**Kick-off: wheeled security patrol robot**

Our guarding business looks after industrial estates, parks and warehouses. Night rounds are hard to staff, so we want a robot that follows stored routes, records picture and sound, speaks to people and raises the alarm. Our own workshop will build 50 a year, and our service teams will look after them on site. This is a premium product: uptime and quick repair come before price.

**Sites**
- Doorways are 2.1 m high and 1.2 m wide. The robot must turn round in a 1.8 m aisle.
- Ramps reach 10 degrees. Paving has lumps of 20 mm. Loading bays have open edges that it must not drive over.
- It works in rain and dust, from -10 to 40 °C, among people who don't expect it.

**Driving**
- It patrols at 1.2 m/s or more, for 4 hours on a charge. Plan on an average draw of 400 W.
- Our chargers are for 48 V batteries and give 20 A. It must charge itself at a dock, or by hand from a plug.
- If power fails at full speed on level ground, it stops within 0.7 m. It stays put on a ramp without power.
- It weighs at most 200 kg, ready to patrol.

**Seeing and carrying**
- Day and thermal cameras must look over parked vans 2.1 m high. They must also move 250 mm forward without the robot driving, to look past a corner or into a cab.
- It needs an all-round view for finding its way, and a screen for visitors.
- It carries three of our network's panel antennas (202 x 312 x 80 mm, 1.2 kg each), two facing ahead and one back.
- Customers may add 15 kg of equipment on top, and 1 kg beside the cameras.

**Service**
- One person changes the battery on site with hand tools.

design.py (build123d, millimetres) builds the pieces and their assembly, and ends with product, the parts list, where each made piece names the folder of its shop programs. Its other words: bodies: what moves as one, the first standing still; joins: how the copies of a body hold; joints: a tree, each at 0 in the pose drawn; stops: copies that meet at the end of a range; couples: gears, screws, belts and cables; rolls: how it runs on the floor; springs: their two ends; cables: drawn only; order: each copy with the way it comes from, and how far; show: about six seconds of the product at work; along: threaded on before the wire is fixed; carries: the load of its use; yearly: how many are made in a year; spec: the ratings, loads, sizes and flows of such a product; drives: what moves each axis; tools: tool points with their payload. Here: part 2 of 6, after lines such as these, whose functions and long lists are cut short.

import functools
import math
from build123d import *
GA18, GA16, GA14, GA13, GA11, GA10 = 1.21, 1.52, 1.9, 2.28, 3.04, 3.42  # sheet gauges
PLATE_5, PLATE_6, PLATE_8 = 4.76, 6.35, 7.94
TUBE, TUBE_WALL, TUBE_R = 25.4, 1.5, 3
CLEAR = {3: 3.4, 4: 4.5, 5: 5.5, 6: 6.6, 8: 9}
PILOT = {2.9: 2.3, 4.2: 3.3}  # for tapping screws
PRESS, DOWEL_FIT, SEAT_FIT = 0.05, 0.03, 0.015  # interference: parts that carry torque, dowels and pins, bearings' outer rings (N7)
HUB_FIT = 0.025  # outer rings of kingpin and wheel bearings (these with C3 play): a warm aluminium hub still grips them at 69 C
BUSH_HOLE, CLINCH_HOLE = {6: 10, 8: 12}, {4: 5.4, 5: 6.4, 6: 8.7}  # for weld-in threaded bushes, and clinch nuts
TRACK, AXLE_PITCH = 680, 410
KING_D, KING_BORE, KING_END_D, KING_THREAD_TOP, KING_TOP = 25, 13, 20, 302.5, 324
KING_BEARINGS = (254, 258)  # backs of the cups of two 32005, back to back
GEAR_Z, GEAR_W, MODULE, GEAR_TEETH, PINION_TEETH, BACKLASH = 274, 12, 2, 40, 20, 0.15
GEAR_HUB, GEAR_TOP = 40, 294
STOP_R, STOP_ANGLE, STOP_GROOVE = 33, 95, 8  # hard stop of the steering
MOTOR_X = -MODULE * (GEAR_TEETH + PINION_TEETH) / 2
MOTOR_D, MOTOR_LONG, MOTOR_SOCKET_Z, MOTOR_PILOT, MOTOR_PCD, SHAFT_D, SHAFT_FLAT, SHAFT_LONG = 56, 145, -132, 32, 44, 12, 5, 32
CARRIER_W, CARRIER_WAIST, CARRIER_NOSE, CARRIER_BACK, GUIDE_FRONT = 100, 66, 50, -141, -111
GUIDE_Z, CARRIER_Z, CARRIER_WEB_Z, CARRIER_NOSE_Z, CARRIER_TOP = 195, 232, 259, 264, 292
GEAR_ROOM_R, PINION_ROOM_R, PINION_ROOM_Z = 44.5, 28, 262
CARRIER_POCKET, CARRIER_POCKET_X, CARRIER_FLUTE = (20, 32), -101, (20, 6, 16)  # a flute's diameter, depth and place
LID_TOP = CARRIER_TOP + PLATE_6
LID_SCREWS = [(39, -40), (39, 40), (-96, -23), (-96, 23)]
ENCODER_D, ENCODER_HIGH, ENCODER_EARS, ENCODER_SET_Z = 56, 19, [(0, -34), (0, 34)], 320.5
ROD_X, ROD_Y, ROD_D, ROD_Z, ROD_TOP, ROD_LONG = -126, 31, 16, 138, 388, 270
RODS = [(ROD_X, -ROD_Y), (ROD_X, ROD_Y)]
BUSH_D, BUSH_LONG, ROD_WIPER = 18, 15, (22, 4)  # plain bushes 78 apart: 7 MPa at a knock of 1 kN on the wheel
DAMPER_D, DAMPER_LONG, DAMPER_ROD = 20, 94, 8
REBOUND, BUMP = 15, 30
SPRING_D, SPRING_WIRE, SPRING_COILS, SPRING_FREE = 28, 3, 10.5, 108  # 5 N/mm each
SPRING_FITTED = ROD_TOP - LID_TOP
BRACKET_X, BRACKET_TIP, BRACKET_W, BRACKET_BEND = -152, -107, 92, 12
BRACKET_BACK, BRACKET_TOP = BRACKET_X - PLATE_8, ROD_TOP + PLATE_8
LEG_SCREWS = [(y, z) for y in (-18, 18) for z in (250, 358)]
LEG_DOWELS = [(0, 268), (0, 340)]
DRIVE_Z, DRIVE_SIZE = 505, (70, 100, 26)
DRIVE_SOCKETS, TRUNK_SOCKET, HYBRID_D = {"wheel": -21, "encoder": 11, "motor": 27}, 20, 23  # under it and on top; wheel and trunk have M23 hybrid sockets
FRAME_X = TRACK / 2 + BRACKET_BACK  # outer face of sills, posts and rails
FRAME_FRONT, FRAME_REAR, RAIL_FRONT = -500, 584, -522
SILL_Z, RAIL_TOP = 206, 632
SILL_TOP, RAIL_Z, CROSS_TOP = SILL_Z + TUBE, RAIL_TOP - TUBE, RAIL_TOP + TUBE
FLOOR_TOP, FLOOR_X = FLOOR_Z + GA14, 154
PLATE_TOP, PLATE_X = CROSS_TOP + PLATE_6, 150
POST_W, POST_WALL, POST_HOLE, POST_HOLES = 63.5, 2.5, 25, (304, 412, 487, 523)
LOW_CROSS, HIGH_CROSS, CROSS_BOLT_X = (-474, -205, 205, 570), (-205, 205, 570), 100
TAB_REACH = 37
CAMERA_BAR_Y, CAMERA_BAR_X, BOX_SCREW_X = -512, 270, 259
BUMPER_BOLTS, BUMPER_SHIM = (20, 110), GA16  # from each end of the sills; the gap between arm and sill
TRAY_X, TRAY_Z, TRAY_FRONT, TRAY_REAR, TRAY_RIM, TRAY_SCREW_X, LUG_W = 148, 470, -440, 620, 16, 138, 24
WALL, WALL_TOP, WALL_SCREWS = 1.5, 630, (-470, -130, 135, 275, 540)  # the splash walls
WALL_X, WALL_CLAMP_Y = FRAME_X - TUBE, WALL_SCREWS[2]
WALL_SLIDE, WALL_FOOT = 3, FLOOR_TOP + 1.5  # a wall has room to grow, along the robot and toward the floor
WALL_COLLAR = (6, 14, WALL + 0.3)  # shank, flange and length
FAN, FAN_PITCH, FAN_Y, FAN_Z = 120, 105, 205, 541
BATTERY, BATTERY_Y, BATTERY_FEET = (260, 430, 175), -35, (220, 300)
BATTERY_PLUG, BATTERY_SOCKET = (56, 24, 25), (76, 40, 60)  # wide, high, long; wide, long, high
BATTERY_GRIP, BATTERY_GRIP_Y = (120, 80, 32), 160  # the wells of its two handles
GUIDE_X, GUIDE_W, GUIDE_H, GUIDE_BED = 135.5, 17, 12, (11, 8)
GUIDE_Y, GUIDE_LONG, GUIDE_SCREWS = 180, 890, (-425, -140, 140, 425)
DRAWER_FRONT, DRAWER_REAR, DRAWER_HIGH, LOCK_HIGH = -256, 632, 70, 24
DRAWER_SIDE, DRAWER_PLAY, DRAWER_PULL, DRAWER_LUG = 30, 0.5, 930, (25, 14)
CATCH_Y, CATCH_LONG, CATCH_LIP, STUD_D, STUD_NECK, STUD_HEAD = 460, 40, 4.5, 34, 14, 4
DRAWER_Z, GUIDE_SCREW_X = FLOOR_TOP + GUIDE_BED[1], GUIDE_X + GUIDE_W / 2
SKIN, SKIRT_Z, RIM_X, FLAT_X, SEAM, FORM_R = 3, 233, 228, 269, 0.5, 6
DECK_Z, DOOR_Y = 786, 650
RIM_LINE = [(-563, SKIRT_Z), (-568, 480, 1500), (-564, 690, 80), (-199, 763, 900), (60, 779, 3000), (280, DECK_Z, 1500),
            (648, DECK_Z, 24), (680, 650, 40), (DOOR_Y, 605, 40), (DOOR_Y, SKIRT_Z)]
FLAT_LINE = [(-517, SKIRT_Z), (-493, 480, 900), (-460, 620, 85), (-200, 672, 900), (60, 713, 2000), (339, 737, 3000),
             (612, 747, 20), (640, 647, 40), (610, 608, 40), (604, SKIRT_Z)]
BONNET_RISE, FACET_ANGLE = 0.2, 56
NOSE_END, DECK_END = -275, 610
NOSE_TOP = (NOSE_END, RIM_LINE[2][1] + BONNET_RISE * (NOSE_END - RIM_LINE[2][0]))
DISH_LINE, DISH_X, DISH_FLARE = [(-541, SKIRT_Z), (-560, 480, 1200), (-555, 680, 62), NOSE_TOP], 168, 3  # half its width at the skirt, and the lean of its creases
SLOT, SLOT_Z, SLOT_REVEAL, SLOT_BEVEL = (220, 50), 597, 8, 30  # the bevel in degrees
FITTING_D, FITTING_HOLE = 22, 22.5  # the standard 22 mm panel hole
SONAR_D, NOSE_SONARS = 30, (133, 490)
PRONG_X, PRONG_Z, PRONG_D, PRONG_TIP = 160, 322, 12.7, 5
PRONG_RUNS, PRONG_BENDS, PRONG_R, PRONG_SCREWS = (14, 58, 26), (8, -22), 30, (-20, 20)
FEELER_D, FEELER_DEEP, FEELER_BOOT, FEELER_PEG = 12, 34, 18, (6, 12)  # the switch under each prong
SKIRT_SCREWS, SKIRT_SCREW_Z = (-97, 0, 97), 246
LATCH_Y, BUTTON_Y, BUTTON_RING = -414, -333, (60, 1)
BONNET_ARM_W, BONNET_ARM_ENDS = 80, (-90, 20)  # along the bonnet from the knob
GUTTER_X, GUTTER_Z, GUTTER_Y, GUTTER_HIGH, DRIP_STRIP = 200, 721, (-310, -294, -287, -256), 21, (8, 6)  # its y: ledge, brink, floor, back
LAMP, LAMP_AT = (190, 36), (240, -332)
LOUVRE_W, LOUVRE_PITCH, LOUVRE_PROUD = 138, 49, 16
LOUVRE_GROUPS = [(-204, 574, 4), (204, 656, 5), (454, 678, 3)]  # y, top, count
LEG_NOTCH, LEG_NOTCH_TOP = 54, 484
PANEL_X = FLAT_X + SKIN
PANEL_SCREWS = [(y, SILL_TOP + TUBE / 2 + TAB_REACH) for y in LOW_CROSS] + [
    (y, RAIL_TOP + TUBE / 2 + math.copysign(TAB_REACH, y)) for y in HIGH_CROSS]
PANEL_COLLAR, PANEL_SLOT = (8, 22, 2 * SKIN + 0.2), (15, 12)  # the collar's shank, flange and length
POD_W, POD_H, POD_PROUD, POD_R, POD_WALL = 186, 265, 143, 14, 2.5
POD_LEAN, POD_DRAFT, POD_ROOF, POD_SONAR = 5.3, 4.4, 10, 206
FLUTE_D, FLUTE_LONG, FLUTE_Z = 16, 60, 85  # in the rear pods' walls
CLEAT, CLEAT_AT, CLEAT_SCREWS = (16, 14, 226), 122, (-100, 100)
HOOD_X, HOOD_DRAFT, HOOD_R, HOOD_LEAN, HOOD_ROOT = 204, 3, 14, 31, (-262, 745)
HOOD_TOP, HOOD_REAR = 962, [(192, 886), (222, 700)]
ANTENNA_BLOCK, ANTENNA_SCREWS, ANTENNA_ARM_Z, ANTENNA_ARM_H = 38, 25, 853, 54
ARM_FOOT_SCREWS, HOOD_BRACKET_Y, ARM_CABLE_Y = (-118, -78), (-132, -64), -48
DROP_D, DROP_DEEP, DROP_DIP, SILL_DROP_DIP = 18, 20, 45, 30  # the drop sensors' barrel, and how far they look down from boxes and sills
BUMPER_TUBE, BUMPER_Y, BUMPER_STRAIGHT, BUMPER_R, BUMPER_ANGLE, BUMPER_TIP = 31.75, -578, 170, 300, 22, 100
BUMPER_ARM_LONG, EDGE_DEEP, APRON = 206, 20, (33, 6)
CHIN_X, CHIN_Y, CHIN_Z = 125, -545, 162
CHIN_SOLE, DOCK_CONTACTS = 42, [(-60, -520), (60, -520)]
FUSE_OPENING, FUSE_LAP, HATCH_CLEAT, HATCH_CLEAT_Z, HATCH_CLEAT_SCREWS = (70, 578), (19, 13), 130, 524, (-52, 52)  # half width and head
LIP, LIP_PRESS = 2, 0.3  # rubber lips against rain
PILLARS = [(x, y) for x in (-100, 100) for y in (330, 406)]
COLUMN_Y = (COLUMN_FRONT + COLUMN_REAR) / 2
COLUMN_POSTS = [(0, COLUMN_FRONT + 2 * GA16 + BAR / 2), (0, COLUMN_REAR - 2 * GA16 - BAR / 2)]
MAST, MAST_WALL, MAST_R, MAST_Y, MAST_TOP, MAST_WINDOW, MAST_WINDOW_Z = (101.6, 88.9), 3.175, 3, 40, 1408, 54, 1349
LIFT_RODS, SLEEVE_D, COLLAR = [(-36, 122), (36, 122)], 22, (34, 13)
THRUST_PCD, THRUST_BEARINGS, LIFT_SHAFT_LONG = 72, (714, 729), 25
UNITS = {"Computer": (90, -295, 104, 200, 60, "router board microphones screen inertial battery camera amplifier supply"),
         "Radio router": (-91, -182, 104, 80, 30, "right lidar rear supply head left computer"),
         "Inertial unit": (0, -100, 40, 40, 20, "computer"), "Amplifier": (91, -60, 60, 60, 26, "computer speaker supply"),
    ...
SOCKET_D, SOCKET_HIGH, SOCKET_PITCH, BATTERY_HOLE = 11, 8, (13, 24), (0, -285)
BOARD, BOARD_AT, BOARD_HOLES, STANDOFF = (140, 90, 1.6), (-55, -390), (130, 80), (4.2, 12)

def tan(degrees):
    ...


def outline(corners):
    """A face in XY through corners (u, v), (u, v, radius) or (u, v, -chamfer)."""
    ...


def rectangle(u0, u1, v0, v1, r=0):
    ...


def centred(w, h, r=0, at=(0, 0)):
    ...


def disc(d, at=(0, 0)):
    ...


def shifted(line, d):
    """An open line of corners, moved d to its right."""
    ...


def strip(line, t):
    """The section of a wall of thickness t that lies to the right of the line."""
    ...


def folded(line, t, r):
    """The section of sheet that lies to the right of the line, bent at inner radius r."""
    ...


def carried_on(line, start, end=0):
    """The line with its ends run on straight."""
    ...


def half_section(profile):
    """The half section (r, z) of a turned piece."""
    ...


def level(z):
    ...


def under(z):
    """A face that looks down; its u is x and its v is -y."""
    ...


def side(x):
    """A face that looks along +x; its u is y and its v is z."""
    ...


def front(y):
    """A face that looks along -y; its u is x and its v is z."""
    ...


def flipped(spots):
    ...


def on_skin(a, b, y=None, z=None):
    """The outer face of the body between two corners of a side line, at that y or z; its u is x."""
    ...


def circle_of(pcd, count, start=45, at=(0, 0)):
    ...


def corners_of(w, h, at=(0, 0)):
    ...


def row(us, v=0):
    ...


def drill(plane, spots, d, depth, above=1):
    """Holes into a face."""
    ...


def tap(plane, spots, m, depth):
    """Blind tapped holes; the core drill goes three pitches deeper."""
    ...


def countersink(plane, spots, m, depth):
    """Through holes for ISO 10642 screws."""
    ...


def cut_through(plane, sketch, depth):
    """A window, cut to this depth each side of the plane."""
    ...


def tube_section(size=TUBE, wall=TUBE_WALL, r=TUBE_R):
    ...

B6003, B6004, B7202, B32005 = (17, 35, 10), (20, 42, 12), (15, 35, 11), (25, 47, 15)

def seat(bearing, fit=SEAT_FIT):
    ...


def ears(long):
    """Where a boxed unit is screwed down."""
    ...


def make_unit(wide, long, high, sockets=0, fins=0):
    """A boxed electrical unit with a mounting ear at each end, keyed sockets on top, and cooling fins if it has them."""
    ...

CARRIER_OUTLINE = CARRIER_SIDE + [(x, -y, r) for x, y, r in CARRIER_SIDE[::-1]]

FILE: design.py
def carrier_plan():
    """Two flutes run down its back, between the bores."""
    d, deep, y = CARRIER_FLUTE
    return outline(CARRIER_OUTLINE) - [disc(d, (CARRIER_BACK + deep - d / 2, way * y)) for way in (-1, 1)]


def carrier_pocket():
    return centred(*CARRIER_POCKET, CARRIER_POCKET[0] / 2, (CARRIER_POCKET_X, 0))


def carrier_rib():
    """What stays of the carrier's underside: the guide block, a rib and the bearing boss."""
    return outline([(CARRIER_BACK - 1, -60), (GUIDE_FRONT, -60), (GUIDE_FRONT, -10, 10), (-42, -10, 20), (-16, -31, 28), (31, -31, 31),
                    (31, 31, 31), (-16, 31, 28), (-42, 10, 20), (GUIDE_FRONT, 10, 10), (GUIDE_FRONT, 60), (CARRIER_BACK - 1, 60)])


def carrier_belly():
    """What lies under the gear's room: the floor of the pinion's room, and the bearing boss."""
    return outline([(CARRIER_BACK - 1, -60), (-36, -60), (-36, -31, 10), (31, -31, 31), (31, 31, 31), (-36, 31, 10), (-36, 60), (CARRIER_BACK - 1, 60)])


def stop_groove():
    reach = STOP_ANGLE + math.degrees((3 - STOP_GROOVE / 2) / STOP_R)
    with BuildSketch() as groove:
        SlotArc(Edge.make_circle(STOP_R, start_angle=-reach, end_angle=reach), STOP_GROOVE)
    return groove.sketch


def make_carrier():
    """Gears and bearings run in grease, and so do the rods between their wipers; the lid shuts the damper in."""
    gear_floor = GEAR_Z - 1
    with BuildPart() as carrier:
        extrude(level(CARRIER_NOSE_Z) * carrier_plan(), amount=CARRIER_TOP - CARRIER_NOSE_Z)
        extrude(level(CARRIER_WEB_Z) * (carrier_plan() & carrier_belly()), amount=CARRIER_NOSE_Z - CARRIER_WEB_Z)
        extrude(level(CARRIER_Z) * (carrier_plan() & carrier_rib()), amount=CARRIER_WEB_Z - CARRIER_Z)
        extrude(level(GUIDE_Z) * (carrier_plan() & rectangle(CARRIER_BACK - 1, GUIDE_FRONT, -60, 60)), amount=CARRIER_Z - GUIDE_Z)
        drill(level(CARRIER_TOP), [(0, 0)], 2 * GEAR_ROOM_R, CARRIER_TOP - gear_floor)
        drill(level(CARRIER_TOP), [(MOTOR_X, 0)], 2 * PINION_ROOM_R, CARRIER_TOP - PINION_ROOM_Z)
        extrude(level(PINION_ROOM_Z) * carrier_pocket(), amount=CARRIER_TOP - PINION_ROOM_Z, mode=Mode.SUBTRACT)
        extrude(level(gear_floor) * stop_groove(), amount=-6, mode=Mode.SUBTRACT)
        drill(level(gear_floor), [(0, 0)], seat(B32005, HUB_FIT), gear_floor - KING_BEARINGS[1])
        drill(under(CARRIER_Z), [(0, 0)], seat(B32005, HUB_FIT), KING_BEARINGS[0] - CARRIER_Z)
        drill(level(gear_floor), [(0, 0)], 40, 40)
        drill(level(CARRIER_TOP), RODS, BUSH_D, CARRIER_TOP - GUIDE_Z)  # H7
        drill(under(GUIDE_Z), RODS, *ROD_WIPER)
        drill(level(CARRIER_TOP), [(ROD_X, 0)], DAMPER_D, DAMPER_LONG)
        tap(level(CARRIER_TOP), LID_SCREWS, 5, 12)
    return carrier.part


def make_carrier_lid():
    with BuildPart() as lid:
        extrude(level(CARRIER_TOP) * outline(CARRIER_OUTLINE), amount=PLATE_6)
        top = level(LID_TOP)
        drill(top, [(0, 0)], GEAR_HUB + 2, PLATE_6)
        drill(top, [(MOTOR_X, 0)], MOTOR_PILOT + 0.2, PLATE_6)
        drill(top, RODS, ROD_WIPER[0], PLATE_6)
        drill(top, [(ROD_X, 0)], DAMPER_ROD + 2, PLATE_6)
        drill(top, LID_SCREWS + circle_of(MOTOR_PCD, 4, at=(MOTOR_X, 0)), CLEAR[5], PLATE_6)
        drill(top, ENCODER_EARS, 4, PLATE_6)
    return lid.part


ENCODER_SOCKET = side(ENCODER_D / 2 + 6).shift_origin((ENCODER_D / 2 + 6, 0, LID_TOP + 12))


def make_encoder_case():
    with BuildPart() as case:
        extrude(level(LID_TOP) * disc(ENCODER_D), amount=ENCODER_HIGH)
        extrude(level(LID_TOP) * centred(14, 82, 6), amount=3)
        extrude(ENCODER_SOCKET * disc(8), amount=-8)
        drill(under(LID_TOP), [(0, 0)], GEAR_HUB + 2, 4)  # over the kingpin's nut
        drill(under(LID_TOP), [(0, 0)], 27, ENCODER_HIGH)
        drill(level(LID_TOP + 3), ENCODER_EARS, CLEAR[4], 3)
    return case.part


def make_encoder_hub():
    with BuildPart() as hub:
        extrude(level(KING_THREAD_TOP + 1) * (disc(26.6) - disc(KING_END_D + 0.02)), amount=KING_TOP - KING_THREAD_TOP - 1)
        drill(side(13.3), [(0, ENCODER_SET_Z)], 3, 5)
    return hub.part


def make_leg_bracket():
    """The rods slide in from above through holes reamed after bending, so neither its width nor its angles strain them."""
    half, back = BRACKET_W / 2, BRACKET_BACK - 1
    with BuildPart() as bracket:
        extrude(Plane.XZ * folded([(BRACKET_TIP, ROD_TOP), (BRACKET_X, ROD_TOP), (BRACKET_X, ROD_Z), (BRACKET_TIP, ROD_Z)], PLATE_8, BRACKET_BEND), amount=half, both=True)
        extrude(outline([(back, -half), (BRACKET_TIP, -half, 10), (BRACKET_TIP, half, 10), (back, half)]), amount=400, mode=Mode.INTERSECT)
        cut_through(side(BRACKET_X), centred(24, 30, 8, (0, 196)), 9)  # mud falls through
        cut_through(side(BRACKET_X), centred(56, 42, 12, (0, 304)), 9)
        for flange in (BRACKET_TOP, ROD_Z):
            drill(level(flange), RODS, ROD_D, PLATE_8)  # H7
        drill(level(BRACKET_TOP), [(ROD_X, 0)], CLEAR[5], PLATE_8)
        countersink(side(BRACKET_X), LEG_SCREWS, 8, PLATE_8)
        drill(side(BRACKET_X), LEG_DOWELS, 6 - DOWEL_FIT, PLATE_8)
    return bracket.part


def make_rod_keeper():
    """Both rods hang from it, and the damper's screw holds it on the bracket."""
    with BuildPart() as keeper:
        extrude(level(BRACKET_TOP) * centred(24, 2 * ROD_Y + 24, 10, (ROD_X, 0)), amount=GA11)
        drill(level(BRACKET_TOP + GA11), RODS, CLEAR[8], GA11)
        drill(level(BRACKET_TOP + GA11), [(ROD_X, 0)], CLEAR[5], GA11)
    return keeper.part


def make_coil_spring():
    with BuildPart() as spring:
        extrude(disc(SPRING_D) - disc(SPRING_D - 2 * SPRING_WIRE), amount=SPRING_FITTED)
    return spring.part


def make_rebound_stop():
    with BuildPart() as stop:
        extrude(disc(TUBE) - disc(ROD_D - 0.6), amount=GUIDE_Z - REBOUND - ROD_Z)
    return stop.part


def make_bump_stop():
    with BuildPart() as stop:
        extrude(disc(22) - disc(DAMPER_ROD - 0.4), amount=SPRING_FITTED - BUMP)
    return stop.part


def make_damper_body():
    with BuildPart() as body:
        extrude(level(CARRIER_TOP) * disc(DAMPER_D - 0.1), amount=-DAMPER_LONG)
        drill(level(CARRIER_TOP), [(0, 0)], DAMPER_ROD + 0.1, DAMPER_LONG - 3)
    return body.part


def make_damper_rod():
    with BuildPart() as rod:
        extrude(level(ROD_TOP) * disc(DAMPER_ROD), amount=-SPRING_FITTED - 42)
        drill(level(ROD_TOP), [(0, 0)], 5, 12)
    return rod.part


def make_leg_drive():
    """Sealed, with the sockets for its leg's leads underneath and the trunk's on top."""
    _, long, high = DRIVE_SIZE
    with BuildPart() as drive:
        add(make_unit(*DRIVE_SIZE, fins=4))
        for lead, u in DRIVE_SOCKETS.items():
            extrude(front(-long / 2) * disc(HYBRID_D if lead == "wheel" else SOCKET_D, (u, high / 2)), amount=SOCKET_HIGH)
        extrude(front(long / 2) * disc(HYBRID_D, (TRUNK_SOCKET, high / 2)), amount=-SOCKET_HIGH)
    return drive.part


# ================================================================ frame, welded from tube
CROSS_X = FLAT_X - SKIN - GA10
FRAME_MID = (FRAME_FRONT + FRAME_REAR) / 2
SILL_X = FRAME_X - TUBE / 2
SILL_BOLTS = [y for d in BUMPER_BOLTS for y in (FRAME_FRONT + d - FRAME_MID, FRAME_REAR - d - FRAME_MID)]
NOSE_BRACKET_SCREWS, RADAR_LEAD_X = row((-45, 45), 6.5), 100


def make_sill():
    with BuildPart() as sill:
        extrude(Plane.XZ * tube_section(), amount=(FRAME_REAR - FRAME_FRONT) / 2, both=True)
        drill(side(TUBE / 2), row(SILL_BOLTS), BUSH_HOLE[8] + 0.1, TUBE)
    return sill.part


def make_rail():
    """The splash wall's pilot holes go through both walls, so that one rail serves left and right."""
    with BuildPart() as rail:
        extrude(front(FRAME_REAR) * tube_section(), amount=FRAME_REAR - RAIL_FRONT)
        drill(side(TUBE / 2), row(WALL_SCREWS), PILOT[4.2], TUBE)
    return rail.part


def make_cross_tube():
    with BuildPart() as tube:
        extrude(Plane.YZ * tube_section(), amount=CROSS_X, both=True)
        drill(level(TUBE / 2), row((-CROSS_BOLT_X, CROSS_BOLT_X)), BUSH_HOLE[6] + 0.1, TUBE)
    return tube.part


def make_catch_stub():
    """It lies on a sill like a cross tube, and takes the drawer's catch into the frame."""
    with BuildPart() as stub:
        extrude(side(FRAME_X) * tube_section(), amount=GUIDE_SCREW_X - TUBE / 2 - FRAME_X)
        drill(level(TUBE / 2), [(GUIDE_SCREW_X, 0)], BUSH_HOLE[6] + 0.1, TUBE)
    return stub.part


def make_camera_bar():
    with BuildPart() as tube:
        extrude(Plane.YZ * tube_section(), amount=CAMERA_BAR_X, both=True)
        drill(level(TUBE / 2), row((-BOX_SCREW_X, BOX_SCREW_X)), CLEAR[4], TUBE_WALL)
        drill(under(-TUBE / 2), flipped(NOSE_BRACKET_SCREWS), PILOT[4.2], TUBE_WALL)
        drill(front(TUBE / 2).reverse(), row((-RADAR_LEAD_X, RADAR_LEAD_X)), 12, TUBE_WALL)  # the corner boxes' leads
    return tube.part


def make_leg_post():
    """A channel with its back toward the leg, in the leg's frame."""
    back, half = BRACKET_BACK, POST_W / 2
    with BuildPart() as post:
        extrude(level(SILL_TOP) * strip([(back - TUBE, half), (back, half), (back, -half), (back - TUBE, -half)], POST_WALL), amount=RAIL_Z - SILL_TOP)
        drill(side(back), LEG_SCREWS, CLEAR[8], POST_WALL)
        drill(side(back), LEG_DOWELS, 6.1, POST_WALL)
        drill(side(back), [(0, z) for z in POST_HOLES], POST_HOLE, POST_WALL)
        drill(side(back), [(y, DRIVE_Z + z) for y, z in ears(DRIVE_SIZE[1])], CLINCH_HOLE[4], POST_WALL)
    return post.part


LUG_SCREW = (TRAY_SCREW_X - TRACK / 2, 0)


def make_tray_lug():
    """It stands inward from a post, in the leg's frame; the tray slides on it."""
    root, tip = BRACKET_BACK - POST_WALL, LUG_SCREW[0] - 10
    with BuildPart() as lug:
        extrude(level(TRAY_Z) * outline([(root, -LUG_W / 2), (root, LUG_W / 2), (tip, LUG_W / 2, 6), (tip, -LUG_W / 2, 6)]), amount=-GA11)
        drill(level(TRAY_Z), [LUG_SCREW], CLINCH_HOLE[5], GA11)
    return lug.part


TAB_FACE = Plane((0, 0, 0), x_dir=(tan(SILL_DROP_DIP), 0, 1), z_dir=(1, 0, -tan(SILL_DROP_DIP)))
SILL_DROP_FACE = Plane(TAB_FACE.location * Pos(28, 0))
DROP_REACH = SILL_DROP_FACE.origin.X + (SILL_TOP + SILL_DROP_FACE.origin.Z) / tan(SILL_DROP_DIP)  # from a tab's knee to its spot on the ground


def make_sensor_tab():
    """Welded on a sill behind the skirt, it aims a drop sensor at the ground beside or behind a wheel; its knee is the origin."""
    tip = TAB_FACE.from_local_coords((43, 0))
    with BuildPart() as tab:
        extrude(Plane.XZ * folded([(tip.X, tip.Z), (0, 0), (-18, 0)], GA14, 2), amount=14, both=True)
        drill(SILL_DROP_FACE, [(0, 0)], DROP_D + 0.5, GA14)
    return tab.part


def make_panel_tab():
    with BuildPart() as tab:
        extrude(rectangle(-TUBE / 2, TUBE / 2, -10, TAB_REACH + 11, 4), amount=GA10)
        drill(level(GA10), [(0, TAB_REACH)], CLINCH_HOLE[5], GA10)
    return tab.part


SKIRT_FACE = on_skin(*DISH_LINE[:2], z=SKIRT_SCREW_Z)
DOOR_FACE = on_skin(*RIM_LINE[8:10], z=SKIRT_SCREW_Z)
FLOOR_BOLTS = [(x, y) for y in LOW_CROSS for x in (-CROSS_BOLT_X, CROSS_BOLT_X)]
GUIDE_BOLTS = [(way * GUIDE_SCREW_X, GUIDE_Y + y) for y in GUIDE_SCREWS for way in (1, -1)]
CATCH_BOLTS = row((GUIDE_SCREW_X, -GUIDE_SCREW_X), CATCH_Y)
EDGE_LEAD = (0, DOCK_CONTACTS[0][1])
SOCKET_MOUTH = DRAWER_FRONT - 3
SOCKET_BOLTS = row((-BATTERY_SOCKET[0] / 2 - 8, BATTERY_SOCKET[0] / 2 + 8), SOCKET_MOUTH - BATTERY_SOCKET[1] / 2)


def make_floor():
    """Its flanges carry the lower edges of nose and rear door."""
    nose = shifted(DISH_LINE[:2], SKIN)
    corner = on_skin(*nose, z=FLOOR_TOP).origin.Y
    with BuildPart() as floor:
        extrude(Plane.YZ * folded([nose[0], (corner, FLOOR_TOP), (DOOR_Y - SKIN, FLOOR_TOP), (DOOR_Y - SKIN, SKIRT_Z)], GA14, 2), amount=FLOOR_X, both=True)
        drill(level(FLOOR_TOP), FLOOR_BOLTS + CATCH_BOLTS, CLEAR[6], GA14)
        drill(level(FLOOR_TOP), GUIDE_BOLTS + SOCKET_BOLTS, CLINCH_HOLE[5], GA14)
        drill(level(FLOOR_TOP), [EDGE_LEAD, *DOCK_CONTACTS], 12, GA14)  # leads of front bumper and charging contacts
        for face in (SKIRT_FACE, DOOR_FACE):
            drill(face.offset(-SKIN), row(SKIRT_SCREWS), CLINCH_HOLE[5], GA14)
    return floor.part


PLATE_BOLTS = [(x, y) for y in HIGH_CROSS for x in (-CROSS_BOLT_X, CROSS_BOLT_X)]
THRUST_SCREWS = circle_of(THRUST_PCD, 4, 0, (0, MAST_Y))
HOOD_BRACKET_SCREWS = [(x, y) for x in (-125, 125) for y in ARM_FOOT_SCREWS]
DOOR_BRACKET_SCREWS = [(-30, 535), (30, 535)]
SWITCH_CABLE = (-50, -22)


def make_mast_plate():
    with BuildPart() as plate:
        extrude(level(CROSS_TOP) * rectangle(-PLATE_X, PLATE_X, HIGH_CROSS[0] - 14, FRAME_REAR, 10), amount=PLATE_6)
        top = level(PLATE_TOP)
        for window in (centred(210, 120, 20, (0, -122)), centred(160, 60, at=(0, HIGH_CROSS[0])), centred(160, 280, 20, (0, 372)), *(centred(50, 230, 20, (x, COLUMN_Y)) for x in (-108, 108)),
                       *(centred(34, 110, 15, (x, 485)) for x in (-115, 115))):
            cut_through(top, window, 10)
        drill(top, [(0, MAST_Y)], MOTOR_PILOT + 0.2, PLATE_6)
        drill(top, [SWITCH_CABLE], 18, PLATE_6)
        drill(top, LIFT_RODS + COLUMN_POSTS + PILLARS, 8.4, PLATE_6)
        drill(top, PLATE_BOLTS, CLEAR[6], PLATE_6)
        drill(top, circle_of(MOTOR_PCD, 4, at=(0, MAST_Y)), CLEAR[5], PLATE_6)
        drill(top, THRUST_SCREWS + HOOD_BRACKET_SCREWS + DOOR_BRACKET_SCREWS, 6, PLATE_6)
    return plate.part


TRAY_TOP, TRAY_SCREWS = TRAY_Z + GA14, corners_of(2 * TRAY_SCREW_X, 2 * AXLE_PITCH)
BOARD_SCREWS, BOARD_Z = corners_of(*BOARD_HOLES, BOARD_AT), TRAY_Z + STANDOFF[1]
UNIT_SCREWS = [(x + u, y + v) for x, y, _, long, *_ in UNITS.values() for u, v in ears(long)]
FAN_SCREWS = corners_of(FAN_PITCH, FAN_PITCH, (FAN_Y, FAN_Z))


def make_tray():
    """It lies on six lugs, 5 clear of each splash wall."""
    rim = TRAY_Z + TRAY_RIM
    with BuildPart() as tray:
        extrude(front(TRAY_REAR) * folded([(TRAY_X, rim), (TRAY_X, TRAY_Z), (-TRAY_X, TRAY_Z), (-TRAY_X, rim)], GA14, 2), amount=TRAY_REAR - TRAY_FRONT)
        for window in (rectangle(-115, 55, 5, 100, 15), rectangle(-28, 26, -255, -145, 15), centred(105, 60, 15, BOARD_AT),
                       *(centred(58, long, 15, (x, y)) for x in (-99, 99) for y, long in ((170, 100), (568, 76)))):
            cut_through(level(TRAY_Z), window, 5)
        for x, y, wide, long, *_ in (UNITS[name] for name in ("Computer", "Converter 24 V", "Radio router", "Safety relay", "Release battery")):  # air passes under these
            cut_through(level(TRAY_Z), centred(wide - 30, long - 30, 15, (x, y)), 5)
        drill(level(TRAY_TOP), TRAY_SCREWS, CLEAR[6], GA14)
        drill(level(TRAY_TOP), UNIT_SCREWS, CLINCH_HOLE[4], GA14)
        drill(level(TRAY_TOP), BOARD_SCREWS, STANDOFF[0], GA14)
        drill(level(TRAY_TOP), [BATTERY_HOLE], 30, GA14)
    return tray.part


WALL_SCREW_Z, WALL_SLOTS = RAIL_TOP - TUBE / 2, [y for y in WALL_SCREWS if y != WALL_CLAMP_Y]


def make_splash_wall():
    """With floor, nose and rear door, the two walls shut battery and tray off from the wheels' spray; the fans blow filtered air in, and it leaves over the rails.
    The middle screw clamps a wall to its rail; on the others it slides under collars."""
    a, knee, b = shifted([DISH_LINE[0], DISH_LINE[1], DISH_LINE[2][:2]], SKIN + WALL_SLIDE)
    low, high, rear = on_skin(a, knee, z=WALL_FOOT).origin.Y, on_skin(knee, b, z=WALL_TOP).origin.Y, DOOR_Y - SKIN - WALL_SLIDE
    shank = WALL_COLLAR[0]
    with BuildPart() as wall:
        extrude(outline([(rear, WALL_FOOT), (rear, WALL_TOP), (high, WALL_TOP), knee, (low, WALL_FOOT)]), amount=WALL)
        cut_through(level(0), centred(2 * FEELER_DEEP - 10, 36, 6, (low, PRONG_Z + 4)), 5)  # round a feeler's switch
        for y in (-AXLE_PITCH, 0, AXLE_PITCH):
            cut_through(level(0), centred(LUG_W + 2 * WALL_SLIDE, GA11 + 5, 1, (y, TRAY_Z - GA11 / 2 - 1)), 5)
        for at in row(WALL_SLOTS, WALL_SCREW_Z):
            cut_through(level(0), centred(shank + 2 * WALL_SLIDE, shank + 0.5, shank / 2, at), 5)
        drill(level(WALL), [(FAN_Y, FAN_Z)], FAN - 6, WALL)
        drill(level(WALL), FAN_SCREWS + [(WALL_CLAMP_Y, WALL_SCREW_Z)], CLEAR[4], WALL)
    return wall.part


def make_wall_collar():
    """Its shank stands on the rail and takes the screw's clamp."""
    shank, flange, long = WALL_COLLAR
    with BuildPart() as collar:
        revolve(half_section([(2.15, 0), (shank / 2, 0), (shank / 2, long), (flange / 2, long), (flange / 2, long + 1, -0.5), (2.15, long + 1)]), Axis.Z)
    return collar.part


def make_fan():
    """Frame and rotor are drawn as one, without the clip-on guard and filter mat"""
    with BuildPart() as fan:
        extrude(centred(FAN, FAN, 6) - disc(FAN - 4), amount=25)
        extrude(level(2) * disc(44), amount=21)
        with Locations((0, 0, 12.5)), PolarLocations(39.5, 7):
            Box(39, 24, 1.5, rotation=(40, 0, 0))
        drill(level(25), corners_of(FAN_PITCH, FAN_PITCH), CLEAR[4], 25)
    return fan.part


GUIDE_TOP, DRAWER_TOP = FLOOR_TOP + GUIDE_H, DRAWER_Z + GA13
GUIDE_SECTION = [(-GUIDE_BED[0], 0), (GUIDE_W, 0), (GUIDE_W, GUIDE_H), (0, GUIDE_H), (0, GUIDE_BED[1]), (-GUIDE_BED[0], GUIDE_BED[1])]
CATCH_UNDER = DRAWER_Z + DRAWER_SIDE + DRAWER_PLAY - GUIDE_TOP
CATCH_H = CATCH_UNDER + DRAWER_LUG[1]
CATCH_SECTION = [(0, 0), (GUIDE_W, 0), (GUIDE_W, CATCH_H), (-CATCH_LIP, CATCH_H), (-CATCH_LIP, CATCH_UNDER), (0, CATCH_UNDER)]
STUD_TOP = DRAWER_TOP + DRAWER_PLAY + STUD_HEAD
LOCK_X, LOCK_Z = GUIDE_SCREW_X, DRAWER_TOP + LOCK_HIGH


def make_drawer_guide():
    """It runs up to the hatch; its bed lies toward -x, and it is the same end for end."""
    with BuildPart() as guide:
        extrude(Plane.XZ * outline(GUIDE_SECTION), amount=GUIDE_LONG / 2, both=True)
        drill(level(GUIDE_H), [(GUIDE_W / 2, y) for y in GUIDE_SCREWS], CLEAR[5], GUIDE_H)
        drill(level(GUIDE_H), [(GUIDE_W / 2, way * (CATCH_Y - GUIDE_Y)) for way in (-1, 1)], CLEAR[6], GUIDE_H)
    return guide.part


def make_drawer_catch():
    """Its lip holds the open drawer's side down with 230 N, and stops the lug on that side's end."""
    with BuildPart() as catch:
        extrude(Plane.XZ * outline(CATCH_SECTION), amount=CATCH_LONG / 2, both=True)
        drill(level(CATCH_H), [(GUIDE_W / 2, 0)], CLEAR[6], CATCH_H)
    return catch.part


def make_drawer_stud():
    """A horn of the shut drawer lies under its head, so that the battery can't jump."""
    bore, neck, r, low = CLEAR[6] / 2, STUD_NECK / 2, STUD_D / 2, STUD_TOP - STUD_HEAD
    with BuildPart() as stud:
        revolve(half_section([(bore, FLOOR_TOP), (neck, FLOOR_TOP, -0.5), (neck, low), (r, low, -2), (r, STUD_TOP), (bore, STUD_TOP)]), Axis.Z)
    return stud.part


def make_drawer_stop():
    """It stands on a guide's rear end; the shut drawer is screwed to it from the hatch."""
    screw_y = GUIDE_BOLTS[-1][1]
    with BuildPart() as stop:
        extrude(Plane.YZ * folded([(DRAWER_REAR, LOCK_Z + 10), (DRAWER_REAR, GUIDE_TOP), (screw_y - 10, GUIDE_TOP)], GA11, GA11), amount=GUIDE_W / 2 - DRAWER_PLAY, both=True)
        drill(level(GUIDE_TOP + GA11), [(0, screw_y)], CLEAR[5], GA11)
        drill(front(DRAWER_REAR - GA11), [(0, LOCK_Z)], CLINCH_HOLE[5], GA11)
    return stop.part


BATTERY_SCREWS = corners_of(*BATTERY_FEET, (0, BATTERY_Y))
BATTERY_PLUG_Z = DRAWER_TOP + 25


def make_drawer():
    """A pan whose sides run on ahead as two horns. With its locking screws out it pulls the battery off its socket and clear of the door; the horns stay under the catches,
    and their lugs stop it there, with 60 MPa in its sides."""
    half, ear, top, rim = GUIDE_X - DRAWER_PLAY, LOCK_X + 6.5, DRAWER_TOP, DRAWER_Z + DRAWER_SIDE
    lug, lug_top, flat, sides_end = CATCH_Y - CATCH_LONG / 2 - DRAWER_PULL, rim + DRAWER_LUG[1], half - 2 * GA13 - 1, DRAWER_REAR - 12
    tip, horn = lug - DRAWER_LUG[0], CROSS_BOLT_X + STUD_NECK / 2 + 1.5
    side_line = [(flat, DRAWER_Z - 1), (flat, LOCK_Z - 14), (ear, LOCK_Z - 8), (ear, top + DRAWER_HIGH, 10)]
    with BuildPart() as drawer:
        extrude(Plane.YZ * folded([(sides_end, top), (DRAWER_REAR, top), (DRAWER_REAR, top + DRAWER_HIGH)], GA13, GA13), amount=ear, both=True)
        extrude(front(0) * outline(side_line + [(-x, *rest) for x, *rest in side_line[::-1]]), amount=DOOR_Y, both=True, mode=Mode.INTERSECT)
        extrude(front(sides_end) * folded([(half, lug_top), (half, DRAWER_Z), (-half, DRAWER_Z), (-half, lug_top)], GA13, GA13), amount=sides_end - tip)
        cut_through(Plane.YZ, rectangle(lug, sides_end + 1, rim, lug_top + 1), GUIDE_X)
        cut_through(front(DRAWER_REAR), centred(110, 28, 14, (0, top + DRAWER_HIGH - 28)), 5)  # hand hole
        for window in (rectangle(-horn, horn, tip - 30, DRAWER_FRONT, 20), centred(196, 380, 20, (0, BATTERY_Y)), rectangle(-114, 114, BATTERY_Y + BATTERY[1] / 2 + 5, DRAWER_REAR - 30, 20)):
            cut_through(level(top), window, 5)
        drill(level(top), BATTERY_SCREWS, CLEAR[6], GA13)
        drill(front(DRAWER_REAR), row((-LOCK_X, LOCK_X), LOCK_Z), CLEAR[5], GA13)
    return drawer.part

def make_battery():
    """It is lifted off the open drawer by two handles sunk in its lid; its screws then lie behind the bumper."""
    wide, long, deep = BATTERY_GRIP
    with BuildPart() as battery:
        extrude(centred(*BATTERY[:2], 10), amount=BATTERY[2])
        fillet(battery.edges().group_by(Axis.Z)[-1], 5)
        extrude(front(-BATTERY[1] / 2) * centred(*BATTERY_PLUG[:2], 3, (0, BATTERY_PLUG_Z - DRAWER_TOP)), amount=BATTERY_PLUG[2])
        chamfer(battery.faces().sort_by(Axis.Y)[0].edges(), 2)  # its plug finds the socket by itself
        for y in (-BATTERY_GRIP_Y, BATTERY_GRIP_Y):
            extrude(level(BATTERY[2]) * centred(wide, long, 10, (0, y)), amount=-deep, mode=Mode.SUBTRACT)
            extrude(Plane.YZ * centred(18, 9, 4, (y, BATTERY[2] - 5)), amount=wide / 2, both=True)
        drill(under(0), corners_of(*BATTERY_FEET), 6, 12)
    return battery.part


def make_battery_socket():
    """Its contacts float 2 each way."""
    wide, long, high = BATTERY_SOCKET
    deep = SOCKET_MOUTH - (BATTERY_Y - BATTERY[1] / 2 - BATTERY_PLUG[2])
    with BuildPart() as part:
        extrude(level(FLOOR_TOP) * rectangle(-wide / 2, wide / 2, SOCKET_MOUTH - long, SOCKET_MOUTH, 3), amount=high)
        extrude(level(FLOOR_TOP) * centred(wide + 30, 20, 4, (0, SOCKET_BOLTS[0][1])), amount=4)
        extrude(front(SOCKET_MOUTH) * centred(BATTERY_PLUG[0] + 1, BATTERY_PLUG[1] + 1, 3.5, (0, BATTERY_PLUG_Z)), amount=deep, mode=Mode.SUBTRACT)
        drill(level(FLOOR_TOP + 4), SOCKET_BOLTS, CLEAR[5], 4)
    return part.part


def make_control_board():
    with BuildPart() as board:
        extrude(centred(*BOARD[:2]), amount=BOARD[2])
        drill(level(BOARD[2]), corners_of(*BOARD_HOLES), 3.2, BOARD[2])
    return board.part


# ================================================================ bumpers and chin: drawn at the front
EDGE_LEAD_Z, CHIN_LEAD_Z = SILL_Z + BUMPER_TUBE / 2, SILL_Z + 8


def bumper_line(out):
    """The bumper in plan from its left end to its right, this far ahead of the bar's back."""
    run = BUMPER_R * tan(BUMPER_ANGLE / 2)
    knee, y, a = BUMPER_STRAIGHT + run, BUMPER_Y - BUMPER_TUBE / 2, math.radians(BUMPER_ANGLE)
    x_end, y_end = knee + (run + BUMPER_TIP) * math.cos(a), y + (run + BUMPER_TIP) * math.sin(a)
    return shifted([(x_end, y_end), (knee, y, BUMPER_R), (-knee, y, BUMPER_R), (-x_end, y_end)], BUMPER_TUBE / 2 - out)


def make_bumper_bar():
    with BuildPart() as bar:
        extrude(level(SILL_Z) * strip(bumper_line(BUMPER_TUBE), BUMPER_TUBE), amount=BUMPER_TUBE)
        extrude(level(SILL_Z + TUBE_WALL) * strip(carried_on(bumper_line(BUMPER_TUBE - TUBE_WALL), 1, 1), BUMPER_TUBE - 2 * TUBE_WALL),
                amount=BUMPER_TUBE - 2 * TUBE_WALL, mode=Mode.SUBTRACT)
        drill(front(BUMPER_Y - BUMPER_TUBE), [(0, EDGE_LEAD_Z)], 6, BUMPER_TUBE)
    return bar.part


def make_safety_edge():
    with BuildPart() as edge:
        extrude(level(SILL_Z) * strip(bumper_line(BUMPER_TUBE + EDGE_DEEP), EDGE_DEEP - 0.1), amount=BUMPER_TUBE)
        fillet(edge.edges(), 4)
    return edge.part


def make_tube_plug():
    """Its gripping ribs are drawn as a plain shank"""
    with BuildPart() as plug:
        extrude(centred(BUMPER_TUBE, BUMPER_TUBE, 3), amount=4)
        extrude(centred(*[BUMPER_TUBE - 2 * TUBE_WALL + 0.1] * 2, 2), amount=-14)
    return plug.part


def make_bumper_arm():
    """A channel with its back toward the sill."""
    half = TUBE / 2
    with BuildPart() as arm:
        extrude(front(BUMPER_Y) * strip([(-half, half), (half, half), (half, -half), (-half, -half)], POST_WALL), amount=-BUMPER_ARM_LONG)
        drill(side(half), row([FRAME_FRONT + d for d in BUMPER_BOLTS]), CLEAR[8], POST_WALL)
    return arm.part


def make_bumper_shim():
    """The bumper goes between the sills with 3 to spare; a shim of the gauge that fills the gap is then slid in beside each arm."""
    bolts = [FRAME_FRONT + d for d in BUMPER_BOLTS]
    with BuildPart() as shim:
        extrude(side(TUBE / 2) * rectangle(bolts[0] - 14, bolts[1] + 14, -10, 10, 3), amount=BUMPER_SHIM)
        drill(side(TUBE / 2 + BUMPER_SHIM), row(bolts), CLEAR[8], BUMPER_SHIM)
    return shim.part


def make_bumper_apron():
    """It lies on the front bumper's arms, and shuts the gap to the nose."""
    x, y = BUMPER_STRAIGHT, BUMPER_Y + 0.5
    with BuildPart() as apron:
        extrude(level(SILL_TOP) * outline([(-x, y), (x, y), (x, y + APRON[0], 16), (-x, y + APRON[0], 16)]), amount=APRON[1])
    return apron.part


def make_chin():
    """Its sole carries the two contacts that the dock's sprung tongue meets from below."""
    with BuildPart() as chin:
        extrude(Plane.YZ * folded([(CHIN_Y + CHIN_SOLE, CHIN_Z), (CHIN_Y, CHIN_Z), (CHIN_Y, SILL_TOP), (LOW_CROSS[0] + 14, SILL_TOP)], GA14, 2), amount=CHIN_X, both=True)
        drill(level(SILL_TOP), FLOOR_BOLTS[:2], CLEAR[6], GA14)
        drill(under(CHIN_Z), flipped(DOCK_CONTACTS), DROP_D + 0.5, GA14)
        drill(level(SILL_TOP), [EDGE_LEAD, *DOCK_CONTACTS], 12, GA14)
        drill(front(CHIN_Y), [(0, CHIN_LEAD_Z)], 12, GA14)
    return chin.part


# ================================================================ body shell
def shell_body(wall=0, past=0):
    """The left side shell as one solid; with a wall, the room inside it, which runs past its open edges."""
    back, inset = wall * math.sin(math.radians(FACET_ANGLE)), wall * math.cos(math.radians(FACET_ANGLE))
    with BuildPart() as body:
        loft([side(x - back) * outline(shifted(carried_on(line, past + run, past + run), inset)) for x, line, run in ((RIM_X, RIM_LINE, 40), (FLAT_X, FLAT_LINE, 30))], ruled=True)
        if wall:
            split(bisect_by=side(FLAT_X - wall), keep=Keep.BOTTOM)
        fillet([e for e in body.faces().sort_by(Axis.X)[-1].edges() if e.center().Z > SKIRT_Z], FORM_R - wall)
    return body.part


def shell_windows():
    """Three service openings, open at the bottom, and the way for the camera bar."""
    low, first = SKIRT_Z - 20, -AXLE_PITCH - LEG_NOTCH
    return [outline([(first, low), (first, 470, 30), (-420, 590, 40), (-225, 628, 15), (-225, low)]),
            outline([(-185, low), (-185, 636, 15), (60, 676, 300), (185, 686, 15), (185, low)]),
            outline([(225, low), (225, 690, 15), (550, 708, 15), (550, low)]),
            centred(TUBE + 4, TUBE + 4, 4, (CAMERA_BAR_Y, RAIL_TOP + TUBE / 2))]


def panel_slots():
    """The front screw clamps shell and panel; on the other six they slide under collars, 3.5 each way along the robot: 2.4 for 30 K and 1 for the frame's scatter.
    The rear lower slot is narrow, and sets their height."""
    long, high = PANEL_SLOT
    heights = {at: PANEL_COLLAR[0] + 0.2 if at == PANEL_SCREWS[len(LOW_CROSS) - 1] else high for at in PANEL_SCREWS[1:]}
    return [centred(long, h, PANEL_COLLAR[0] / 2, at) for at, h in heights.items()]


def make_panel_collar():
    """Its shank stands on the tab and takes the screw's clamp."""
    shank, flange, long = PANEL_COLLAR
    with BuildPart() as collar:
        revolve(half_section([(2.65, 0), (shank / 2, 0, -0.3), (shank / 2, long), (flange / 2, long), (flange / 2, long + 1, -0.5), (2.65, long + 1)]), Axis.Z)
    return collar.part


def lamp_face(way=1):
    """The flat stretch of the shoulder that carries the marker lamp."""
    a, b = Vector(way * RIM_X, *RIM_LINE[2][:2]), Vector(way * FLAT_X, *FLAT_LINE[2][:2])
    along = Vector(0, 1, BONNET_RISE)
    p = a + (b - a) * ((LAMP_AT[0] - RIM_X) / (FLAT_X - RIM_X))
    return Plane(p + along * (LAMP_AT[1] - p.Y), x_dir=along, z_dir=(b - a).cross(along) * way)


@functools.cache
def make_left_shell():
    with BuildPart() as shell:
        add(shell_body())
        add(shell_body(SKIN, 10), mode=Mode.SUBTRACT)
        split(bisect_by=level(SKIRT_Z))
        for window in shell_windows() + panel_slots():
            cut_through(side(FLAT_X), window, 50)
        drill(side(FLAT_X), PANEL_SCREWS[:1], CLEAR[5], SKIN)
        drill(lamp_face(), [(0, 0)], 8, SKIN + 1)
    return shell.part


def make_right_shell():
    with BuildPart() as shell:
        add(mirror(make_left_shell(), Plane.YZ, mode=Mode.PRIVATE))
    return shell.part


def make_marker_lamp():
    with BuildPart() as lamp:
        extrude(centred(*LAMP, LAMP[1] / 2), amount=4)
        fillet(lamp.edges().group_by(Axis.Z)[-1], 3)
    return lamp.part


LOUVRES = [(y, top - k * LOUVRE_PITCH) for y, top, count in LOUVRE_GROUPS for k in range(count)]


def louvre_body(y, z, wall):
    """A hood that slopes out and down from this place; with a wall, the room behind it."""
    def section(out):
        share, steep, gentle = out / LOUVRE_PROUD, 0.6 * wall, 0.2 * wall
        half, high = LOUVRE_W / 2 - 8 * share - steep, LOUVRE_PITCH - 2
        return side(PANEL_X + out - wall) * rectangle(y - half, y + half, z + 9 * share + steep - high, z + (19 - high) * share - gentle)
    with BuildPart() as hood:
        loft([section(-0.5), section(LOUVRE_PROUD)], ruled=True)
        fillet([e for e in hood.edges() if e.center().X > PANEL_X + 1], FORM_R - wall)
    return hood.part


def louvre_bodies(wall=0):
    return [louvre_body(y, z, wall) for y, z in LOUVRES]


def louvre_slots():
    return [centred(LOUVRE_W - 24, 9, 4, (y, z - LOUVRE_PITCH + 6.2)) for y, z in LOUVRES]


def panel_outline():
    edge = shifted(FLAT_LINE, 3)
    notches = [[(y + LEG_NOTCH, SKIRT_Z), (y + LEG_NOTCH, 445, 20), (y + 36, LEG_NOTCH_TOP, 10), (y - 36, LEG_NOTCH_TOP, 10), (y - LEG_NOTCH, 445, 20), (y - LEG_NOTCH, SKIRT_Z)]
               for y in (AXLE_PITCH, 0, -AXLE_PITCH)]
    return outline([(edge[0][0], SKIRT_Z), *edge[1:-1], (edge[-1][0], SKIRT_Z), *(corner for notch in notches for corner in notch)])


@functools.cache
def make_left_panel():
    with BuildPart() as panel:
        extrude(side(FLAT_X) * panel_outline(), amount=SKIN)
        add(louvre_bodies())
        add(louvre_bodies(SKIN), mode=Mode.SUBTRACT)
        extrude([side(FLAT_X - 1) * slot for slot in louvre_slots() + panel_slots()], amount=30, mode=Mode.SUBTRACT)
        drill(side(PANEL_X), PANEL_SCREWS[:1], CLEAR[5], SKIN)
    return panel.part


def make_right_panel():
    with BuildPart() as panel:
        add(mirror(make_left_panel(), Plane.YZ, mode=Mode.PRIVATE))
    return panel.part


def pod_body(wall=0, past=0):
    """A pod as one solid, its root on x = 0 and its lower edge on z = 0; with a wall, the room inside it."""
    def section(x):
        half, top = POD_W / 2 - wall - x * tan(POD_DRAFT), POD_H - wall - x * tan(POD_ROOF)
        low, high = half + past * tan(POD_LEAN), half - top * tan(POD_LEAN)
        return side(x) * outline([(-low, -past), (low, -past), (high, top), (-high, top)])
    with BuildPart() as body:
        loft([section(-past), section(POD_PROUD - wall)], ruled=True)
        fillet([e for e in body.edges() if e.center().X > 1 and e.center().Z > 1], POD_R - wall)
    return body.part


# a cleat lies along each wall's root, in the pod's frame; the second is the first turned end for end
CLEAT_PLACES = [Pos(0, way * (POD_W / 2 - POD_WALL)) * Rot(way * POD_LEAN, 0, 0) * Pos(0, 0, CLEAT_AT) * Rot(90 - 90 * way, 0, 0) for way in (1, -1)]
CLEAT_DRAFT = tan(POD_DRAFT) * math.cos(math.radians(POD_LEAN))
CLEAT_FACE = Plane((CLEAT[0] / 2, -CLEAT_DRAFT * CLEAT[0] / 2, 0), x_dir=(0, 0, 1), z_dir=(CLEAT_DRAFT, 1, 0))
POD_SCREW_FACES = [Plane(place * CLEAT_FACE.offset(POD_WALL).location) for place in CLEAT_PLACES]


@functools.cache
def make_pod():
    with BuildPart() as pod:
        add(pod_body())
        add(pod_body(POD_WALL, 10), mode=Mode.SUBTRACT)
        drill(side(POD_PROUD), [(0, POD_SONAR)], FITTING_HOLE, POD_WALL)
        for face in POD_SCREW_FACES:
            drill(face, row(CLEAT_SCREWS), CLEAR[4], POD_WALL + 0.5)
    return pod.part


FLUTE_Y = POD_W / 2 - FLUTE_Z * tan(POD_LEAN) - FLUTE_LONG * tan(POD_DRAFT) + FLUTE_D / 2
FLUTES = row((-FLUTE_Y, FLUTE_Y), FLUTE_Z)


def make_rear_pod():
    """A flute runs out in each wall's draft, so that one piece serves left and right."""
    with BuildPart() as pod:
        add(make_pod())
        drill(side(FLUTE_LONG), FLUTES, FLUTE_D, FLUTE_LONG + 1, above=10)
    return pod.part


CLEAT_SECTION = [(0, 0), (CLEAT[0], -CLEAT_DRAFT * CLEAT[0]), (CLEAT[0], -CLEAT[1]), (0, -CLEAT[1])]


def cleat(long, screws):
    with BuildPart() as part:
        extrude(outline(CLEAT_SECTION), amount=long / 2, both=True)
        drill(CLEAT_FACE, row(screws), 4, CLEAT[1] + 1)
    return part.part


def make_pod_cleat():
    return cleat(CLEAT[2], CLEAT_SCREWS)


def make_hatch_cleat():
    return cleat(HATCH_CLEAT, HATCH_CLEAT_SCREWS)


NOSE_RIM = [*RIM_LINE[:3], NOSE_TOP]


def nose_body(section):
    """A solid across the nose, through section(side line): a dish that widens upward, and from a crease on each side a flank that rises to the rim."""
    with BuildPart() as body:
        extrude(side(0) * section(DISH_LINE), amount=RIM_X, both=True)
        for way in (-1, 1):
            crease = Plane((way * DISH_X, 0, SKIRT_Z), z_dir=(way, 0, -tan(DISH_FLARE)))
            split(bisect_by=crease, keep=Keep.BOTTOM)
            loft([body.faces().filter_by(crease)[0], side(way * (RIM_X - SEAM)) * section(NOSE_RIM)], ruled=True)
    return body.part


SLOT_FACE = on_skin(*DISH_LINE[1:3], z=SLOT_Z)
PRONG_FACE = on_skin(*DISH_LINE[:2], z=PRONG_Z)
PRONG_HOLES = [(x, v) for x in (-PRONG_X, PRONG_X) for v in PRONG_SCREWS]
LATCH_FACE, BUTTON_FACE = on_skin(*DISH_LINE[2:], y=LATCH_Y), on_skin(*DISH_LINE[2:], y=BUTTON_Y)


def nose_sonar_face():
    """The crown of the nose's lower curve, at the sensors' height."""
    (a, b, c), r = DISH_LINE[:3], DISH_LINE[1][2]
    centre = shifted([a, b[:2], c[:2]], r)[1]
    way = Vector(0, -math.sqrt(r * r - (NOSE_SONARS[1] - centre[1]) ** 2), NOSE_SONARS[1] - centre[1])
    return Plane(Vector(0, *centre) + way, x_dir=(1, 0, 0), z_dir=way)


def nose_slot():
    return centred(*SLOT, SLOT[1] / 2, (0, SLOT_Z))


def make_nose():
    with BuildPart() as nose:
        add(nose_body(lambda line: strip(carried_on(line, 5, 5), SKIN)))
        split(bisect_by=level(SKIRT_Z))
        split(bisect_by=front(NOSE_END))
        cut_through(front(SLOT_FACE.origin.Y), nose_slot(), 8)
        drill(nose_sonar_face(), row((-NOSE_SONARS[0], NOSE_SONARS[0])), FITTING_HOLE, SKIN + 1)
        drill(PRONG_FACE, PRONG_HOLES, CLEAR[4], SKIN + 1)
        drill(PRONG_FACE, row((-PRONG_X, PRONG_X)), FEELER_D + 0.5, SKIN + 1)
        drill(SKIRT_FACE, row(SKIRT_SCREWS), CLEAR[5], SKIN + 1)
        drill(LATCH_FACE, [(0, 0)], CLEAR[8], SKIN + 1)
        drill(BUTTON_FACE, [(0, 0)], FITTING_HOLE, SKIN + 1)
    return nose.part


def window_outline():
    return centred(SLOT[0] + 14, SLOT[1] + 12, 12)


def window_opening():
    wide, high = (size - 2 * SLOT_REVEAL * tan(SLOT_BEVEL) for size in SLOT)
    return centred(wide, high, high / 2)


def make_window_frame():
    """Its bevel sets the window back in the nose's slot."""
    with BuildPart() as frame:
        extrude(window_outline(), amount=SLOT_REVEAL)
        loft([window_opening(), level(SLOT_REVEAL) * centred(*SLOT, SLOT[1] / 2)], ruled=True, mode=Mode.SUBTRACT)
    return frame.part


def make_nose_window():
    with BuildPart() as window:
        extrude(window_outline(), amount=2)
    return window.part


def make_feeler_switch():
    """Its stick is a coil spring in a rubber boot: a tilt of 12 degrees (0.26 N m) to any side opens both contacts. It is drawn in one piece"""
    r, (peg, long) = PRONG_D / 2, FEELER_PEG
    with BuildPart() as switch:
        revolve(half_section([(0, -FEELER_DEEP), (FEELER_D / 2, -FEELER_DEEP, -0.5), (FEELER_D / 2, 0), (8, 0), (8, 2), (r, 3), (r, FEELER_BOOT), (peg / 2, FEELER_BOOT),
                              (peg / 2, FEELER_BOOT + long, -0.5), (0, FEELER_BOOT + long)]), Axis.Z)
    return switch.part


PRONG_BORE = (FEELER_PEG[0] + 0.3, FEELER_PEG[1] + 1)


def make_prong():
    """A feeler's rubber finger, of 90 Shore A: its root is on z = 0 and it points along +z. From the side 2 N trip the switch. Head on, the tip needn't slide:
    the finger's arch bows further and tilts the stick, which trips after 16 at 15 N; the push is 23 N when the bumper's edge takes over."""
    with BuildPart() as prong:
        with BuildLine(Plane.ZY) as path:
            root = Line((0, 0), (PRONG_RUNS[0], 0))
            rise = JernArc(root @ 1, root % 1, PRONG_R, PRONG_BENDS[0])
            run = Line(rise @ 1, rise @ 1 + (rise % 1) * PRONG_RUNS[1])
            droop = JernArc(run @ 1, run % 1, PRONG_R, PRONG_BENDS[1])
        sweep(disc(PRONG_D), path.wire())
        tip = half_section([(0, 0), (PRONG_D / 2, 0), (PRONG_TIP / 2, PRONG_RUNS[2], 2), (0, PRONG_RUNS[2])])
        with Locations(Plane(prong.faces().filter_by(GeomType.PLANE).sort_by(Axis.Z)[-1])):
            add(Solid.revolve(tip, 360, Axis.Z))
        drill(under(0), [(0, 0)], *PRONG_BORE)
    return prong.part


def make_prong_plate():
    with BuildPart() as plate:
        extrude(centred(22, 56, 11), amount=PLATE_6)
        drill(level(PLATE_6), [(0, 0)], FEELER_D + 0.5, PLATE_6)
        drill(level(PLATE_6), [(0, v) for v in PRONG_SCREWS], 4, PLATE_6)
    return plate.part


BAR_TOP = RAIL_TOP + TUBE
DEPTH_CAMERA_Y, DEPTH_CAMERA_SCREWS = -518.5, (-22, 22)  # 4 clear of the window
NOSE_BRACKET_BOLTS = [(x, CAMERA_BAR_Y + y) for x, y in NOSE_BRACKET_SCREWS]


def make_nose_bracket():
    """Hangs under the camera bar, and carries only the depth camera."""
    with BuildPart() as bracket:
        extrude(Plane.YZ * folded([(DEPTH_CAMERA_Y, SLOT_Z - 14), (DEPTH_CAMERA_Y, RAIL_TOP), (CAMERA_BAR_Y + 15, RAIL_TOP)], GA11, 4), amount=60, both=True)
        drill(level(RAIL_TOP), NOSE_BRACKET_BOLTS, CLEAR[4], GA11)
        drill(front(DEPTH_CAMERA_Y), row(DEPTH_CAMERA_SCREWS, SLOT_Z), CLEAR[4], GA11)
    return bracket.part


def under_bonnet(y, by=0):
    """The bonnet's inner face at that y, or a face this far under it."""
    return on_skin(*shifted(DISH_LINE[2:], SKIN + by), y=y)


def make_bonnet_arm():
    """A channel welded on the camera bar: the bonnet lies on its web, and the knob screws into it. 500 N on the knob give 35 MPa."""
    web, half, (near, far), back = LATCH_FACE.offset(-SKIN), BONNET_ARM_W / 2, BONNET_ARM_ENDS, CAMERA_BAR_Y + TUBE / 2
    ends = [web.from_local_coords((0, v, w)) for v, w in ((far, -16), (far, 1), (near, 1), (near, -10))]
    with BuildPart() as arm:
        extrude(web.location * (Plane.XZ * folded([(-half, -70), (-half, 0), (half, 0), (half, -70)], GA16, GA16)), amount=130, both=True)
        extrude(Plane.YZ * outline([*((p.Y, p.Z) for p in ends), (CAMERA_BAR_Y - 6, BAR_TOP + 4), (CAMERA_BAR_Y - 6, BAR_TOP), (back, BAR_TOP), (back, RAIL_TOP + 4), (back + 8, RAIL_TOP + 4)]),
                amount=half + 1, both=True, mode=Mode.INTERSECT)
        drill(web, [(0, 0)], CLINCH_HOLE[6], GA16)
    return arm.part


def make_gutter():
    """Under the bonnet's seam: its ledge carries the nose's rear edge, and its open ends drain outside the rails and splash walls."""
    ledge, brink, floor, back = GUTTER_Y
    line = [*((y, under_bonnet(y, LIP).origin.Z) for y in (ledge, brink)), (floor, GUTTER_Z + GA18), (back, GUTTER_Z + GA18), (back, GUTTER_Z + GUTTER_HIGH)]
    with BuildPart() as gutter:
        extrude(Plane.YZ * folded(line, GA18, GA18), amount=GUTTER_X, both=True)
    return gutter.part


def make_gutter_post():
    with BuildPart() as post:
        extrude(level(RAIL_TOP) * tube_section(), amount=GUTTER_Z - RAIL_TOP)
    return post.part


def make_drip_strip():
    """Glued under the nose's rear edge, it hangs into the gutter, so that no water creeps down the bonnet's inside."""
    with BuildPart() as part:
        extrude(centred(2 * GUTTER_X - 12, DRIP_STRIP[0]), amount=-DRIP_STRIP[1])
    return part.part


def make_depth_camera():
    with BuildPart() as camera:
        extrude(centred(170, 30, 14), amount=21)
        drill(level(21), row((-60, -20, 60)), 14, 2)
        drill(under(0), row(DEPTH_CAMERA_SCREWS), 4, 8)
    return camera.part


def make_latch_knob():
    with BuildPart() as knob:
        revolve(half_section([(0, -10), (3, -10, -0.5), (3, 0), (13, 0), (13, 3), (9, 4), (9, 10, 2), (0, 10)]), Axis.Z)
    return knob.part


SCREEN_FACE = Plane((0, *HOOD_ROOT), x_dir=(1, 0, 0), z_dir=(0, -1, tan(HOOD_LEAN)))
HOOD_ROOF = on_skin((HOOD_ROOT[0] + (HOOD_TOP - HOOD_ROOT[1]) * tan(HOOD_LEAN), HOOD_TOP), HOOD_REAR[0], y=COLUMN_Y)
HOOD_SIDE = Plane((HOOD_X - (ANTENNA_ARM_Z - HOOD_ROOT[1]) * tan(HOOD_DRAFT), 0, ANTENNA_ARM_Z), x_dir=(0, 1, 0), z_dir=(1, 0, tan(HOOD_DRAFT)))
